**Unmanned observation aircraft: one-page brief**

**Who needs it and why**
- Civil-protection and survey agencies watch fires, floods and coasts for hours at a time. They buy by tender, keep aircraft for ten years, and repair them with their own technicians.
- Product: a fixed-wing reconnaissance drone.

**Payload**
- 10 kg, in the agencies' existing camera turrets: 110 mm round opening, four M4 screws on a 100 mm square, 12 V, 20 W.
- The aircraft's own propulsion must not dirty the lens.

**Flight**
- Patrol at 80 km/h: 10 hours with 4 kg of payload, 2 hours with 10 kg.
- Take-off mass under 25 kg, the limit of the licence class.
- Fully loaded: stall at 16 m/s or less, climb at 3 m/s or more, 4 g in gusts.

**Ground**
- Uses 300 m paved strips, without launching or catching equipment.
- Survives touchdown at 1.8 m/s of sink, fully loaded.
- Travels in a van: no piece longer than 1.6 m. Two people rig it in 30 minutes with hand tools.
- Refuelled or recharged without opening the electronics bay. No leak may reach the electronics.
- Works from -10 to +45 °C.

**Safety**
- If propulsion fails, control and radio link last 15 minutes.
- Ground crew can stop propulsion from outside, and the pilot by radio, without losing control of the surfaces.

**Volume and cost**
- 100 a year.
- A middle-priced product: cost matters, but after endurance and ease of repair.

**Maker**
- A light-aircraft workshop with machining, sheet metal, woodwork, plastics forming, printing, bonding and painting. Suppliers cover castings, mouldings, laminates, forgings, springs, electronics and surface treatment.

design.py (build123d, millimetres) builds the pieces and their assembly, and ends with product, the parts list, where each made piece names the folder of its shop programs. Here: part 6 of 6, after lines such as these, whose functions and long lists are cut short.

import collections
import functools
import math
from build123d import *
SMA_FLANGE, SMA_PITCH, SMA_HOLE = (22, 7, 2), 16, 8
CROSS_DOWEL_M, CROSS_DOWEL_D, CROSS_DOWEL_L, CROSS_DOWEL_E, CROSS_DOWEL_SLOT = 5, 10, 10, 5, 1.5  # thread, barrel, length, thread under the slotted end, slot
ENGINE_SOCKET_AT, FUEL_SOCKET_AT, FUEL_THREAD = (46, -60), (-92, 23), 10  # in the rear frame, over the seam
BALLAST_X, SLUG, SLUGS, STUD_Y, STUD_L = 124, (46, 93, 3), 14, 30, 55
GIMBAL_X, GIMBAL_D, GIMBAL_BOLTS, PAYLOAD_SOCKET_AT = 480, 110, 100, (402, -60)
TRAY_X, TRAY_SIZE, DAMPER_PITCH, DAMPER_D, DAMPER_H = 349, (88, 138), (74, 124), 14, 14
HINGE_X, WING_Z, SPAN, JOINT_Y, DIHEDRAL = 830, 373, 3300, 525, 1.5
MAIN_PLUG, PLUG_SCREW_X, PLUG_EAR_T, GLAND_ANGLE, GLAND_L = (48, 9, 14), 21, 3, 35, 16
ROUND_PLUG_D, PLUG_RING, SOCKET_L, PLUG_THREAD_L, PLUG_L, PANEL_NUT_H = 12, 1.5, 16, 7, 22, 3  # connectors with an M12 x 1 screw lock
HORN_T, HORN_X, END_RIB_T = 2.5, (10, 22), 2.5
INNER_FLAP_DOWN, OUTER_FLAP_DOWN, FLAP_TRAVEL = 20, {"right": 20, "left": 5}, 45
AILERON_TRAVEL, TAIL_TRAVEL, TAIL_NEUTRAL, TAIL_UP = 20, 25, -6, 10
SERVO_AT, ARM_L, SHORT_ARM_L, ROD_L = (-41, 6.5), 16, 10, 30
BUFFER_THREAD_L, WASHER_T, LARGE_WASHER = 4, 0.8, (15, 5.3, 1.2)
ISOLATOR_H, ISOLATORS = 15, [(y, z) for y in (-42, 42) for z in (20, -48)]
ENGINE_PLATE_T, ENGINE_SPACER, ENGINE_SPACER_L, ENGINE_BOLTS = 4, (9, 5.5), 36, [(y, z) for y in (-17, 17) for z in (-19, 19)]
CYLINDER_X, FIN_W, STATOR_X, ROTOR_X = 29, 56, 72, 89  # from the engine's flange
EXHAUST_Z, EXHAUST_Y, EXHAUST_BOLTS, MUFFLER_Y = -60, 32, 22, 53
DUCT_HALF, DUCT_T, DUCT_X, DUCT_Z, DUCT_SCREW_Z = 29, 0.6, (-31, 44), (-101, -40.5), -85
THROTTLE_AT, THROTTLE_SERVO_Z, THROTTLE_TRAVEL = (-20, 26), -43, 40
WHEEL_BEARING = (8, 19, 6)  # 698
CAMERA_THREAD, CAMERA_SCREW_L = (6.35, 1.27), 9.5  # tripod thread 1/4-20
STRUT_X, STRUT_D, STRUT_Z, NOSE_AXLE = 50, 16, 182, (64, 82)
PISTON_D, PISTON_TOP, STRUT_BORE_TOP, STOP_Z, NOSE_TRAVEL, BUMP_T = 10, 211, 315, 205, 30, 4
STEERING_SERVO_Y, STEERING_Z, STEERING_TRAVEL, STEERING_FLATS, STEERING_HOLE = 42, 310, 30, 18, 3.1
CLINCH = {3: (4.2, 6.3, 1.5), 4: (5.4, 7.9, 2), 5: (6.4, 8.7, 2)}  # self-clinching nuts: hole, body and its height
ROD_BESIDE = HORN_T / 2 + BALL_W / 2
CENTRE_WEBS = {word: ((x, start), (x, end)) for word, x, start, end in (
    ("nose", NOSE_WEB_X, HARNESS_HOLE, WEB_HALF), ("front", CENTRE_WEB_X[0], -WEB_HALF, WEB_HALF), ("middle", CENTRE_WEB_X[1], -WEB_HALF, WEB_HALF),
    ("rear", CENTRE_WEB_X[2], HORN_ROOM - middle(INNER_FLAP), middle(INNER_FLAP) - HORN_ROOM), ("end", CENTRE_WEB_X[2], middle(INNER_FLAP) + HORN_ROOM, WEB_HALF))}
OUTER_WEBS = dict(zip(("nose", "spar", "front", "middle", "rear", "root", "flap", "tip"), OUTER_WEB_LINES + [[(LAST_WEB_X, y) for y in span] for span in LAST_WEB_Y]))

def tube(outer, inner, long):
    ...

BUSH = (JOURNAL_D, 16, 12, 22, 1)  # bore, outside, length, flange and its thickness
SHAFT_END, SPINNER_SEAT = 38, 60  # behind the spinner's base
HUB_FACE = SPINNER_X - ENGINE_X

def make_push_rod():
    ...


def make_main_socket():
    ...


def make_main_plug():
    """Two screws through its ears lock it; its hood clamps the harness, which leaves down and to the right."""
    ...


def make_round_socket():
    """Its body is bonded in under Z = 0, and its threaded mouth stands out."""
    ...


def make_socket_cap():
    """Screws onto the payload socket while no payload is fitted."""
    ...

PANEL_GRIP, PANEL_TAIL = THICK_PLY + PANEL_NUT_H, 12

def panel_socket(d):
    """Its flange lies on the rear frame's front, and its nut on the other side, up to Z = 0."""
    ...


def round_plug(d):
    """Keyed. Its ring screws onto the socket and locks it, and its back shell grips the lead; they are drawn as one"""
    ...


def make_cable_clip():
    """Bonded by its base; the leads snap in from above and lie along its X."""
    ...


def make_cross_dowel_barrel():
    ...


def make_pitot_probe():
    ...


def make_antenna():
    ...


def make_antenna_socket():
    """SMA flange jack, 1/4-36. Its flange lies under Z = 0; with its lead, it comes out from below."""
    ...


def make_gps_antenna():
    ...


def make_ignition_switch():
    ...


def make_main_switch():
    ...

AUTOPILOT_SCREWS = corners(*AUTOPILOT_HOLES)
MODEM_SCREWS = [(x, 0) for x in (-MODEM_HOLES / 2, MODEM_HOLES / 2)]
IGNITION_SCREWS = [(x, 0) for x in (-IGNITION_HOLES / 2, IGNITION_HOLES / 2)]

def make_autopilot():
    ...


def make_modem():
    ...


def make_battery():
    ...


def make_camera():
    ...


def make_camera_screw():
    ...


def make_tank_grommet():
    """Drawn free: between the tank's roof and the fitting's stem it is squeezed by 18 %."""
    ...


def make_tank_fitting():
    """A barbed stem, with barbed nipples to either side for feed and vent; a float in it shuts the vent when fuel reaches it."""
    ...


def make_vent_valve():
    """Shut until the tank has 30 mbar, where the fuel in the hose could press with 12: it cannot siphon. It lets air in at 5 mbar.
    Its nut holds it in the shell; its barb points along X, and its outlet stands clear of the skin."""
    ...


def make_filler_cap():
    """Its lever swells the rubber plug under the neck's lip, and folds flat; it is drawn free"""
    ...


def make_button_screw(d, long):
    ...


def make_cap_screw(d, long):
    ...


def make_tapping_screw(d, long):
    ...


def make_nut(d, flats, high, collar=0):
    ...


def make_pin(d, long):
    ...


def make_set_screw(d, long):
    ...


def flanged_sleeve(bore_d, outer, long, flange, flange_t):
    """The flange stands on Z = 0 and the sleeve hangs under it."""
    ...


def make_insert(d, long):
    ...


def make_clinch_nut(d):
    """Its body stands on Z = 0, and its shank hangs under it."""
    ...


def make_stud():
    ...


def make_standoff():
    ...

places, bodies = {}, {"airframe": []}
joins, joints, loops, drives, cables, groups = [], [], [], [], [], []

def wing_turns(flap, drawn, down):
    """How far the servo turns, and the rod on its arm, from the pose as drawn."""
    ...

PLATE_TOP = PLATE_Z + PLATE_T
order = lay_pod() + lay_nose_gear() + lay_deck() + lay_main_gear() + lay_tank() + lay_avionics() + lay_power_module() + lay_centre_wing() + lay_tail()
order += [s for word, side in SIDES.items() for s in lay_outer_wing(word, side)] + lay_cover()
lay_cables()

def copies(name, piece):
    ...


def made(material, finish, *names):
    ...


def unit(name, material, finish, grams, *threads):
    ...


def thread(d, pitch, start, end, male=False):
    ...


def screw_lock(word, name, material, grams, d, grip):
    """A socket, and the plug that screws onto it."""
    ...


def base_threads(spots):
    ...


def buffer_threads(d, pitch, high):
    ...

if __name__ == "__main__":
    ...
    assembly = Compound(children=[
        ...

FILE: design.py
        *copies("Strut bush", flanged_sleeve(*BUSH)),  # Strut bush
        *copies("Tee nut", flanged_sleeve(5, 6.5, 7, 17, 1.2)),  # Tee nut
        *copies("Cross dowel", make_cross_dowel_barrel()),  # Cross dowel
        *copies("Cable clip", make_cable_clip()),  # Cable clip
        *copies("Tank grommet", make_tank_grommet()),  # Tank grommet
        *copies("Tank fitting", make_tank_fitting()),  # Tank fitting
        *copies("Vent valve", make_vent_valve()),  # Vent valve
        *copies("Filler cap", make_filler_cap()),  # Filler cap
        *copies("Autopilot", make_autopilot()),  # Autopilot
        *copies("Modem", make_modem()),  # Modem
        *copies("Battery", make_battery()),  # Battery
        *copies("GPS antenna", make_gps_antenna()),  # GPS antenna
        *copies("Antenna", make_antenna()),  # Antenna
        *copies("Antenna socket", make_antenna_socket()),  # Antenna socket
        *copies("Ignition switch", make_ignition_switch()),  # Ignition switch
        *copies("Main switch", make_main_switch()),  # Main switch
        *copies("Pitot probe", make_pitot_probe()),  # Pitot probe
        *copies("Camera", make_camera()),  # Camera
        *copies("Camera screw", make_camera_screw()),  # Camera screw
        *copies("Main socket", make_main_socket()),  # Main socket
        *copies("Main plug", make_main_plug()),  # Main plug
        *copies("Harness socket", make_round_socket()),  # Harness socket
        *copies("Socket cap", make_socket_cap()),  # Socket cap
        *copies("Harness plug", round_plug(ROUND_PLUG_D)),  # Harness plug
        *copies("Boom socket", make_round_socket()),  # Boom socket
        *copies("Boom plug", round_plug(ROUND_PLUG_D)),  # Boom plug
        *copies("Generator socket", panel_socket(ROUND_PLUG_D)),  # Generator socket
        *copies("Generator plug", round_plug(ROUND_PLUG_D)),  # Generator plug
        *copies("Ignition socket", panel_socket(ROUND_PLUG_D)),  # Ignition socket
        *copies("Ignition plug", round_plug(ROUND_PLUG_D)),  # Ignition plug
        *copies("Fuel socket", panel_socket(FUEL_THREAD)),  # Fuel socket
        *copies("Fuel plug", round_plug(FUEL_THREAD)),  # Fuel plug
        *copies("Panel nut M12", make_nut(ROUND_PLUG_D, 15, PANEL_NUT_H)),  # Panel nut M12
        *copies("Panel nut M10", make_nut(FUEL_THREAD, 13, PANEL_NUT_H)),  # Panel nut M10
        *copies("Shell screw", make_button_screw(4, 8)),  # Shell screw
        *copies("Bearer screw", make_button_screw(4, 14)),  # Bearer screw
        *copies("Fork screw", make_button_screw(4, 10)),  # Fork screw
        *copies("Isolator screw", make_button_screw(4, 8)),  # Isolator screw
        *copies("Washer", tube(9, 4.3, WASHER_T)),  # Washer
        *copies("Apex screw", make_button_screw(4, 12)),  # Apex screw
        *copies("Spinner screw", make_cap_screw(4, 30)),  # Spinner screw
        *copies("Block screw", make_button_screw(4, 16)),  # Block screw
        *copies("Clamp screw", make_cap_screw(4, 14)),  # Clamp screw
        *copies("Muffler bolt", make_cap_screw(4, 40)),  # Muffler bolt
        *copies("Tray screw", make_button_screw(3, 5)),  # Tray screw
        *copies("Board screw", make_button_screw(3, 6)),  # Board screw
        *copies("Cowl screw", make_button_screw(3, 6)),  # Cowl screw
        *copies("Short screw", make_button_screw(3, 8)),  # Short screw
        *copies("Stop screw", make_cap_screw(3, 4)),  # Stop screw
        *copies("Link screw", make_cap_screw(2, 8)),  # Link screw
        *copies("Throttle servo screw", make_cap_screw(2, 12)),  # Throttle servo screw
        *copies("Leg bolt", make_button_screw(5, 16)),  # Leg bolt
        *copies("Firewall bolt", make_button_screw(5, 12)),  # Firewall bolt
        *copies("Joiner bolt", make_button_screw(5, 20)),  # Joiner bolt
        *copies("Wing bolt", make_button_screw(5, 35)),  # Wing bolt
        *copies("Engine bolt", make_cap_screw(5, 50)),  # Engine bolt
        *copies("Nose axle", make_button_screw(8, 50)),  # Nose axle
        *copies("Servo screw", make_tapping_screw(2.2, 6.5)),  # Servo screw
        *copies("Hatch screw", make_tapping_screw(2.2, 9.5)),  # Hatch screw
        *copies("Steering servo screw", make_tapping_screw(2.2, 9.5)),  # Steering servo screw
        *copies("Plastic screw", make_tapping_screw(2.9, 9.5)),  # Plastic screw
        *copies("Strap screw", make_tapping_screw(2.9, 16)),  # Strap screw
        *copies("Flap pin", make_pin(3, 12)),  # Flap pin
        *copies("Link pin", make_pin(3, 12)),  # Link pin
        *copies("Steering pin", make_cap_screw(3, 25)),  # Steering pin
        *copies("Wing dowel", make_pin(6, 20)),  # Wing dowel
        *copies("Collar set screw", make_set_screw(4, 4)),  # Collar set screw
        *copies("Axle nut", make_nut(8, 13, 6.8, 2.4)),  # Axle nut
        *copies("Steering nut", make_nut(3, 5.5, 2.4, 1.6)),  # Steering nut
        *copies("Ballast nut", make_nut(5, 8, 4.7, 1.5)),  # Ballast nut
        *copies("Ballast stud", make_stud()),  # Ballast stud
        *copies("Clinch nut M3", make_clinch_nut(3)),  # Clinch nut M3
        *copies("Clinch nut M4", make_clinch_nut(4)),  # Clinch nut M4
        *copies("Clinch nut M5", make_clinch_nut(5)),  # Clinch nut M5
        *copies("Switch nut", make_nut(6, 10, 3)),  # Switch nut
        *copies("Propeller nut", make_nut(10, 16, 8.4)),  # Propeller nut
        *copies("Propeller lock nut", make_nut(10, 16, 5)),  # Propeller lock nut
        *copies("Propeller washer", tube(20, 10.5, 2)),  # Propeller washer
        *copies("Insert", make_insert(4, 6)),  # Insert
        *copies("Cowl insert", make_insert(3, 4)),  # Cowl insert
        *copies("Small insert", make_insert(2, 4)),  # Small insert
        *copies("Standoff", make_standoff()),  # Standoff
        *copies("Push rod", make_push_rod()),  # Push rod
        *copies("Bearing outer ring", tube(WHEEL_BEARING[1], 12, WHEEL_BEARING[2])),  # Bearing outer ring
        *copies("Bearing inner ring", tube(11.5, WHEEL_BEARING[0], WHEEL_BEARING[2])),  # Bearing inner ring
    ])

    ENGINE_NAME = "single-cylinder two-stroke petrol motor 28 cc, 1.9 kW at 8500 rpm, with carburettor, spark plug, Hall and head temperature sensors"
    GENERATOR_NAME = "three-phase permanent-magnet generator 100 W, 18 to 32 V at 4800 to 8500 rpm, class H winding and SmCo magnets, 180 C"
    SERVO_NAME = "thin wing servo 30 x 10 x 35, 6 V, 1.1 N m, metal gears 300:1, two ball bearings, with arm"
    STEERING_SERVO_NAME = "standard servo 40 x 20, 6 V, 2 N m, metal gears, two ball bearings, with arm"
    ARM_THREAD = thread(2, 0.4, (ARM_L, 0, HORN_T / 2), (ARM_L, 0, -HORN_T / 2))
    SERVO_JOINTS = [drive["joint"] for drive in drives if drive["joint"].endswith("servo")]

    def servo_move(words, angle):
        return {name: angle for name in SERVO_JOINTS if all(word in name for word in words.split())}

    def flaps(down):
        return {name: wing_turns(True, INNER_FLAP_DOWN if "inner" in name else OUTER_FLAP_DOWN[name.split()[0]], down)[0] for name in SERVO_JOINTS if "flap" in name}

    product = {
        "name": "Fixed-wing observation drone, 3.3 m span",
        "yearly": 100,
        "pieces": {
            **made("ASA", "white paint", "Lower shell", "Upper shell", "Front cover"),
            **made("ASA", "white plastic", "Inner flap", "Outer flap"),
            **made("plywood", "white paint", "Centre upper skin", "Centre lower skin", "Right upper skin", "Left upper skin", "Right lower skin", "Left lower skin",
                   "Right tail skin", "Left tail skin", "Right tail lower skin", "Left tail lower skin", "Aileron", "Aileron upper skin", "Aileron spar",
                   "Ruddervator", "Ruddervator upper skin", "Ruddervator spar", "Wing hatch"),
            **made("spruce", "white paint", "Centre nose strip", "Outer nose strip", "Tail nose strip"),
            **made("PA12", "white plastic", "Right cowl", "Left cowl", "Belly hatch", "Gear cover", "Inlet ramp", "Spinner", "Wing fairing", "GPS fairing", "Centre trailing edge", "Right boom mount", "Left boom mount",
                   "Right wing tip", "Left wing tip", "Right tail head", "Left tail head", "Right tail foot", "Left tail foot", "Servo hatch",
                   "Mirrored servo hatch", "Flap bracket", "End rib"),
            **made("PA12", "dark grey plastic", "Nose lug", "Side lug", "Upper cowl lug", "Lower cowl lug", "Probe socket", "Front bearer", "Middle bearer", "Rear bearer", "Bearer spacer",
                   "Battery strap", "Right joiner socket", "Left joiner socket", "Front wing post", "Rear wing post", "Servo frame",
                   "Wing servo frame", "Centre servo frame", "Socket bush", "Steering arm", "Hatch ring", "Antenna pad", "Gear lug"),
            **made("PA12", "black plastic", "Camera bracket", "Camera strap"),
            **made("plywood", "plywood", "Deck", "Nose frame", "Upper bay frame", "Rear frame", "Firewall", "Front cradle", "Front wing frame",
                   "Front gear frame", "Rear gear frame", "Centre front spar", "Centre main spar", "Centre rear spar",
                   "Centre rib", "Outer front spar", "Outer main spar", "Outer rear spar", "Root rib", "Tail main spar", "Tail rear spar", "Upper doubler", "Lower doubler", "Bay collar"),
            **made("aluminium 6061-T6", "aluminium", "Payload plate", "Avionics tray", "Engine plate", "Engine spacer", "Backplate", "Joiner", "Joiner nut", "Stub tube",
                   "Horn", "Aileron horn", "Flap horn", "Flap arm", "Wheel hub", "Hub spacer", "Fork spacer", "Nose block", "Link collar",
                   "Fork crown", "Fork leg", "Upper torque link", "Lower torque link", "Firewall facing"),
            **made("aluminium 6061-T6", "black", "Boom clamp", "Tail clamp"),
            **made("aluminium 7075-T6", "aluminium", "Nose strut", "Wing stub tube", "Main axle", "Gear saddle", "Leg clamp"),
            **made("aluminium 7075-T6", "#6e6e70 paint", "Main leg"),
            **made("aluminium 5052-H32", "aluminium", "Apex angle", "Cooling duct"),
            **made("stainless steel 303", "stainless steel", "Nose piston"),
            **made("spring steel", "zinc steel", "Nose spring"),
            **made("mild steel S235", "zinc steel", "Ballast slug"),
            **made("HDPE", "dark grey plastic", "Fuel tank"),
            **made("foam", "black foam", "Tank pad", "Battery pad"),
            **made("foam", "#d9d2b0 foam", *(f"Centre {word} web" for word in CENTRE_WEBS), *(f"Outer {word} web" for word in OUTER_WEBS),
                   "Tail front web", "Tail middle web", "Tail rear web"),  # rigid PMI foam, free of chlorine
            **made("rubber NBR", "black rubber", "Leg pad", "Bump ring", "Neck collar"),
            **made("foam", "#b5482f foam", "Duct seal"),  # silicone sponge
            **made("silicone", "white rubber", "Aileron hinge"),
            **made("fabric", "white fabric", "Tail hinge"),
            **made("PET", "white plastic", "Gap film"),
            **made("FR4", "green", "Power board", "Servo board"),
            "Shell screw": {"bought": "ISO7380 M4x8", "finish": "stainless steel"},
            "Bearer screw": {"bought": "ISO7380 M4x14", "finish": "stainless steel"},
            "Fork screw": {"bought": "ISO7380 M4x10"},
            "Cowl screw": {"bought": "ISO7380 M3x6", "finish": "stainless steel"},
            "Isolator screw": {"bought": "ISO7380 M4x8"},
            "Washer": {"bought": "ISO7089 M4"},
            "Apex screw": {"bought": "ISO7380 M4x12", "finish": "stainless steel"},
            "Spinner screw": {"bought": "ISO4762 M4x30"},
            "Block screw": {"bought": "ISO7380 M4x16"},
            "Clamp screw": {"bought": "ISO4762 M4x14"},
            "Muffler bolt": {"bought": "ISO4762 M4x40"},
            "Tray screw": {"bought": "ISO7380 M3x5"},
            "Board screw": {"bought": "ISO7380 M3x6"},
            "Short screw": {"bought": "ISO7380 M3x8"},
            "Stop screw": {"bought": "ISO4762 M3x4"},
            "Link screw": {"bought": "ISO4762 M2x8"},
            "Throttle servo screw": {"bought": "ISO4762 M2x12"},
            "Leg bolt": {"bought": "ISO7380 M5x16"},
            "Firewall bolt": {"bought": "ISO7380 M5x12"},
            "Joiner bolt": {"bought": "ISO7380 M5x20", "finish": "stainless steel"},
            "Wing bolt": {"bought": "ISO7380 M5x35", "finish": "stainless steel"},
            "Engine bolt": {"bought": "ISO4762 M5x50"},
            "Nose axle": {"bought": "ISO7380 M8x50"},
            "Servo screw": {"bought": "TAPPING 2.2x6.5"},
            "Hatch screw": {"bought": "TAPPING 2.2x9.5"},
            "Steering servo screw": {"bought": "TAPPING 2.2x9.5"},
            "Plastic screw": {"bought": "TAPPING 2.9x9.5"},
            "Strap screw": {"bought": "TAPPING 2.9x16"},
            "Flap pin": {"bought": "ISO2338 3x12"},
            "Link pin": {"bought": "ISO2338 3x12"},
            "Steering pin": {"bought": "ISO4762 M3x25"},
            "Steering nut": {"bought": "ISO10511 M3"},
            "Wing dowel": {"bought": "ISO2338 6x20"},
            "Collar set screw": {"bought": "ISO4026 M4x4"},
            "Axle nut": {"bought": "ISO7040 M8"},
            "Ballast nut": {"bought": "ISO7040 M5"},
            "Ballast stud": {"bought": f"ROD M5x{STUD_L}"},
            **{f"Clinch nut M{d}": {"bought": f"CLINCH M{d}"} for d in CLINCH},
            "Switch nut": {"bought": "ISO4035 M6x0.75"},
            "Propeller nut": {"bought": "ISO4032 M10x1"},
            "Propeller lock nut": {"bought": "ISO4035 M10x1"},
            "Propeller washer": {"bought": "ISO7089 M10"},
            "Insert": {"bought": "INSERT M4x6"},
            "Cowl insert": {"bought": "INSERT M3x4"},
            "Small insert": {"bought": "INSERT M2x4"},
            "Standoff": {"bought": "STANDOFF M3x8"},
            "Push rod": {"bought": "ROD M2.5x30"},
            "Bearing outer ring": {"bought": "BEARING 698"},
            "Bearing inner ring": {"bought": "BEARING 698"},
            "Engine": unit(ENGINE_NAME, "aluminium", "aluminium", 800, *(thread(5, 0.8, (0, y, z), (12, y, z)) for y, z in ENGINE_BOLTS),
                           *(thread(4, 0.7, (CYLINDER_X + x, EXHAUST_Y, EXHAUST_Z), (CYLINDER_X + x, EXHAUST_Y - 11, EXHAUST_Z)) for x in (-EXHAUST_BOLTS / 2, EXHAUST_BOLTS / 2)),
                           *(thread(3, 0.5, (CYLINDER_X, side * DUCT_HALF, DUCT_SCREW_Z), (CYLINDER_X, side * (DUCT_HALF - 7), DUCT_SCREW_Z)) for side in (1, -1))),
            "Crankshaft": unit(ENGINE_NAME, "steel", "steel", 115, thread(10, 1, (0, 0, HUB_FACE + SHAFT_END), (0, 0, HUB_FACE + 19), True),
                               thread(4, 0.7, (0, 0, HUB_FACE + SHAFT_END), (0, 0, HUB_FACE + SHAFT_END - 12))),
            "Throttle lever": unit(ENGINE_NAME, "brass", "brass", 8, ARM_THREAD),
            "Generator stator": unit(GENERATOR_NAME, "steel and copper", "copper", 120),
            "Generator rotor": unit(GENERATOR_NAME, "aluminium, steel and magnets", "black anodised aluminium", 140),
            "Muffler": unit("side muffler for a 28 cc two-stroke, 30 x 54 x 38", "aluminium", "aluminium", 85),
            "Plug cap": unit("shielded spark plug cap", "steel and silicone", "steel", 15),
            "Ignition module": unit("electronic ignition module 6 V 0.6 A", "potted electronics", "black plastic", 85, *base_threads(IGNITION_SCREWS)),
            "Propeller": unit("pusher propeller 16 x 10 in, bore 10", "carbon laminate", "#77736c plastic", 60),
            "Isolator": unit("rubber buffer mount 15 x 15 M4, two tapped holes", "steel and rubber", "black", 7, *buffer_threads(4, 0.7, ISOLATOR_H)),
            "Damper": unit("hollow silicone damper 14 x 14 M3, two tapped holes, 1 N/mm", "steel and silicone", "#6f8fb5 rubber", 2, *buffer_threads(3, 0.5, DAMPER_H)),
            "Servo case": unit(SERVO_NAME, "aluminium", "black anodised aluminium", 25),
            "Servo arm": unit(SERVO_NAME, "aluminium", "aluminium", 2, ARM_THREAD),
            "Short servo arm": unit(SERVO_NAME, "aluminium", "aluminium", 1.7, thread(2, 0.4, (SHORT_ARM_L, 0, HORN_T / 2), (SHORT_ARM_L, 0, -HORN_T / 2))),
            "Steering servo case": unit(STEERING_SERVO_NAME, "pa6, glass-filled", "black plastic", 58),
            "Steering servo arm": unit(STEERING_SERVO_NAME, "aluminium", "aluminium", 2, ARM_THREAD),
            "Servo spacer": unit("spacer sleeve 5 x 2.2 x 5.5", "aluminium", "aluminium", 0.3),
            "Ball link": unit("ball link M2.5, brass ball with a 2 mm bore", "pa6 and brass", "black plastic", 0.6, thread(2.5, 0.45, (14, 0, 0), (5, 0, 0))),
            "Ball stud": unit("ball stud 4 mm, M2", "stainless steel", "stainless steel", 0.4, thread(2, 0.4, (0, 0, HORN_T / 2 - ROD_BESIDE), (0, 0, -HORN_T / 2 - ROD_BESIDE), True)),
            "Ball socket": unit("snap-on ball socket M2.5 for a 4 mm ball", "pa6", "black plastic", 0.3, thread(2.5, 0.45, (14, 0, 0), (5, 0, 0))),
            "Boom": unit("roll-wrapped carbon tube 25 x 23", "carbon laminate", "black plastic", 124.5),
            "Centre spar cap": unit("pultruded carbon strip 6 x 2", "carbon laminate", "black plastic", 19.3),
            "Outer spar cap": unit("pultruded carbon strip 6 x 1", "carbon laminate", "black plastic", 9.3),
            "Tail spar cap": unit("pultruded carbon strip 6 x 1", "carbon laminate", "black plastic", 5.9),
            "Inner flap spar": unit("pultruded carbon tube 8 x 7", "carbon laminate", "black plastic", 6.6),
            "Outer flap spar": unit("pultruded carbon tube 8 x 7", "carbon laminate", "black plastic", 7.3),
            "Heat shield": unit("self-adhesive heat shield 0.5 mm, aluminium foil on glass cloth", "aluminium and glass cloth", "aluminium", 4),
            "Large washer": unit("large washer ISO 7093 M5", "mild steel", "zinc steel", 1.5),
            "Main tyre": unit("hollow aircraft tyre 104 x 34", "rubber", "black rubber", 75),
            "Nose tyre": unit("hollow aircraft tyre 94 x 26", "rubber", "#c9c6c2 rubber", 50),
            "Strut bush": unit("flanged plain bush 14 x 16 x 12, flange 22, plastic", "filled pa6 with solid lubricant", "dark grey plastic", 1.1),
            "Tee nut": unit("tee nut M5 x 7, steel", "mild steel", "zinc steel", 2.6, thread(5, 0.8, (0, 0, -5.8), (0, 0, 1.2))),
            "Cross dowel": unit("cross dowel barrel nut M5, 10 x 10, slotted, steel", "mild steel S235", "zinc steel", 4.9,
                                thread(CROSS_DOWEL_M, 0.8, (CROSS_DOWEL_D / 2, 0, -CROSS_DOWEL_E), (-CROSS_DOWEL_D / 2, 0, -CROSS_DOWEL_E))),
            "Cable clip": unit("snap-in cable clip 7 mm with a base for bonding", "pa6", "black plastic", 0.4),
            "Tank grommet": unit("fuel tank grommet 14 x 20, FKM", "FKM rubber", "black rubber", 3),
            "Tank fitting": unit("push-in tank fitting 14 mm with feed and vent nipples, a roll-over float valve and a weighted filter pickup", "aluminium", "aluminium", 18),
            "Vent valve": unit("two-way fuel tank vent valve M6, out at 30 mbar, in at 5 mbar, FKM seals, with barb and outlet tube", "aluminium", "aluminium", 5, thread(6, 0.75, (0, 0, 6), (0, 0, -1.5), True)),
            "Filler cap": unit("expanding rubber filler plug 24 mm with folding lever, FKM", "FKM rubber", "black rubber", 12),
            "Autopilot": unit("autopilot 12 V 4 W with gyros, accelerometers, pressure sensors and GNSS receiver", "aluminium", "#3a4a66 paint", 130, *base_threads(AUTOPILOT_SCREWS)),
            "Modem": unit("radio modem 12 V 5 W", "aluminium", "aluminium", 45, *base_threads(MODEM_SCREWS)),
            "Battery": unit("lithium polymer backup battery 14.8 V 1600 mAh with protection, thermistor and a charger for up to 60 V", "lithium polymer", "blue plastic", 180),
            "GPS antenna": unit("GNSS patch antenna 34 x 34", "ceramic", "#d8cbb0 plastic", 20),
            "Antenna": unit("rod antenna with SMA plug", "plastic and brass", "black plastic", 9, thread(6.35, 0.706, (0, 0, 0), (0, 0, -7))),
            "Antenna socket": unit("SMA flange jack with a lead and an MMCX plug", "brass", "brass", 6, thread(6.35, 0.706, (0, 0, -6 - SMA_FLANGE[2]), (0, 0, -SMA_FLANGE[2]), True)),
            "Ignition switch": unit("toggle switch M6, on-off, 3 A", "steel and plastic", "chrome", 5, thread(6, 0.75, (0, 0, 6), (0, 0, -1.5), True)),
            "Main switch": unit("toggle switch M6, on-off, 10 A", "steel and plastic", "chrome", 5, thread(6, 0.75, (0, 0, 6), (0, 0, -1.5), True)),
            "Pitot probe": unit("pitot-static probe 8 x 210", "carbon laminate", "#2a2420 plastic", 14),
            "Camera": unit("action camera with its own battery", "plastic", "black plastic", 95, thread(*CAMERA_THREAD, (0, 0, 0), (0, 0, 8))),
            "Camera screw": unit("button head screw 1/4-20 x 3/8", "stainless steel", "stainless steel", 4, thread(*CAMERA_THREAD, (0, 0, 0), (0, 0, -CAMERA_SCREW_L), True)),
            "Main socket": unit("keyed 24-way socket, 5 A a pin, with two M3 lock nuts", "pbt and brass", "black plastic", 8, *(thread(3, 0.5, (x, 0, 0), (x, 0, -7)) for x in (-PLUG_SCREW_X, PLUG_SCREW_X))),
            "Main plug": unit("keyed 24-way plug, 5 A a pin, with ears for lock screws and a hood with cable clamp", "pbt and brass", "black plastic", 9),
            **screw_lock("Harness", "round 8-way {} M12 with screw lock, 2 A a pin", "pbt and brass", (4, 6), ROUND_PLUG_D, 0),
            "Socket cap": unit("screw-on dust cap M12 x 1", "pa6", "black plastic", 0.8, thread(ROUND_PLUG_D, 1, (0, 0, 0), (0, 0, PLUG_THREAD_L))),
            **screw_lock("Boom", "round 6-way {} M12 with screw lock, 5 A a pin", "pbt and brass", (4, 6), ROUND_PLUG_D, 0),
            **screw_lock("Generator", "round 7-way panel {} M12 with screw lock, 5 A a pin", "pbt and brass", (5, 6), ROUND_PLUG_D, PANEL_GRIP),
            **screw_lock("Ignition", "round 5-way panel {} M12 with screw lock, 5 A a pin", "pbt and brass", (5, 6), ROUND_PLUG_D, PANEL_GRIP),
            **screw_lock("Fuel", "valved fuel coupling {} M10 with screw lock, for 3 mm hose, FKM seals", "aluminium", (4, 4), FUEL_THREAD, PANEL_GRIP),
            **{f"Panel nut M{d}": unit(f"panel nut M{d} x 1", "pa6, glass-filled", "black plastic", 0.4, thread(d, 1, (0, 0, 0), (0, 0, PANEL_NUT_H))) for d in (ROUND_PLUG_D, FUEL_THREAD)},
        },
        "bodies": bodies,
        "joins": joins,
        "joints": joints,
        "loops": loops,
        "drives": drives,
        "stops": [{"joint": "nose suspension", "at": 0, "between": ["Nose piston-1", "Stop screw-1"]},
                  {"joint": "nose suspension", "at": NOSE_TRAVEL, "between": ["Bump ring-1", "Nose strut-1"]}],
        "springs": [{"copy": "Nose spring-1", "from": ["nose steering", [STRUT_X, 0, STRUT_BORE_TOP]], "to": ["nose fork", [STRUT_X, 0, PISTON_TOP]]}],
        "rolls": {"along": [-1, 0, 0], "wheels": [["right wheel", "Main tyre-1"], ["left wheel", "Main tyre-2"]]},
        # Generator, 100 W, 18 to 32 V rectified (45 V at 12000 rpm) -> three-core cable -> 100 V bridge, 7 A fuse and 48 V suppressor on the power board -> bus.
        # Battery, 14.8 V -> main switch -> 10 A fuse and diode on the power board -> bus; its charger draws from the bus. The autopilot reads bus and battery voltage.
        # Seven step-down converters, each of 60 V and 5 A behind a fuse of its own, hang on the bus; no two share an output.
        # 12 V rail, 3 A -> autopilot -> modem. 12 V payload rail, 2 A -> socket at the turret station, which also has the modem's data lead.
        # Four 6 V rails of 5 A on the servo board, three servos on each (each servo has its own driver and sensor; 0.3 A at work, 1.5 A at stall), and a 2 A fuse for each servo:
        # steering, right upper ruddervator, left outer flap | left aileron, right lower ruddervator, left inner flap |
        # right aileron, left lower ruddervator, right inner flap | throttle, left upper ruddervator, right outer flap.
        # Servo pulses: autopilot -> servo board -> steering lead, throttle lead, and the main plug -> inner flaps, wing joint plugs (outer flaps, ailerons), plugs at both ends of each boom (ruddervators).
        # Each servo has its own 6 V and pulse pin in every plug, and four pins of the main plug carry the return; every other lead carries its own, and the spark plug's returns through its shield.
        # Each servo also has a keyed plug in its bay, which is left off
        # The camera on the leg runs from its own battery and has no lead.
        # Ignition, 6 V, 0.6 A, from a converter of its own that runs only while the autopilot holds RUN high -> outside switch -> module. Either cuts the plus and stops the engine, and the servos stay powered.
        # Hall sensor -> ignition module -> spark plug. Speed and head temperature -> autopilot. Probe -> two hoses -> autopilot.
        # Satellite antenna -> coax -> autopilot. Modem -> coax -> belly antenna.
        # Tank -> pickup -> fitting in the roof -> feed hose -> valved coupling in the rear frame -> carburettor. Vent: float valve in the fitting -> hose -> two-way valve, low on the right. No fuel passes the front bay.
        # The power module comes off at three screw locks: generator and engine sensors (7 ways), ignition and throttle (5 ways), and fuel. With the tank out, the hoses and leads lie open along the pod's wall.
        # Every plug off the boards has a screw lock, every plug on them a latch, and no two on a board fit each other's header.
        "cables": cables,
        "order": groups + order,
        "tools": [{"on": "Payload plate-1", "at": [GIMBAL_X, 0, PLATE_TOP], "payload_kg": 10}],
        "carries": [{"on": ["Payload plate-1"], "newtons": 100}],
        "spec": {"grams": 10000, "size": [2464, SPAN, None]},
        "show": [
            {"move": {"propeller": -720, **flaps(FLAP_TRAVEL), **servo_move("steering", STEERING_TRAVEL), **servo_move("right ruddervator", 30), **servo_move("left ruddervator", -15), "nose suspension": 20}, "seconds": 1.2},
            {"move": {"propeller": -1800, **servo_move("steering", -STEERING_TRAVEL), **servo_move("right ruddervator", -15), **servo_move("left ruddervator", 30),
                      **servo_move("right aileron", AILERON_TRAVEL), **servo_move("left aileron", -AILERON_TRAVEL), **servo_move("throttle", -THROTTLE_TRAVEL)}, "seconds": 1.2},
            {"move": {"propeller": -3240, **flaps(15), **servo_move("steering", 0), **servo_move("ruddervator", TAIL_UP), **servo_move("right aileron", -AILERON_TRAVEL),
                      **servo_move("left aileron", AILERON_TRAVEL), **servo_move("throttle", THROTTLE_TRAVEL)}, "seconds": 1.2},
            {"move": {"propeller": -6120, "roll": 700, **servo_move("aileron", 0), **servo_move("ruddervator", -12), "nose suspension": 0}, "seconds": 1.6, "steady": True},
            {"move": {"propeller": -7920, "roll": 1300, **flaps(0), **servo_move("ruddervator", TAIL_UP)}, "seconds": 1, "steady": True},
        ],
    }
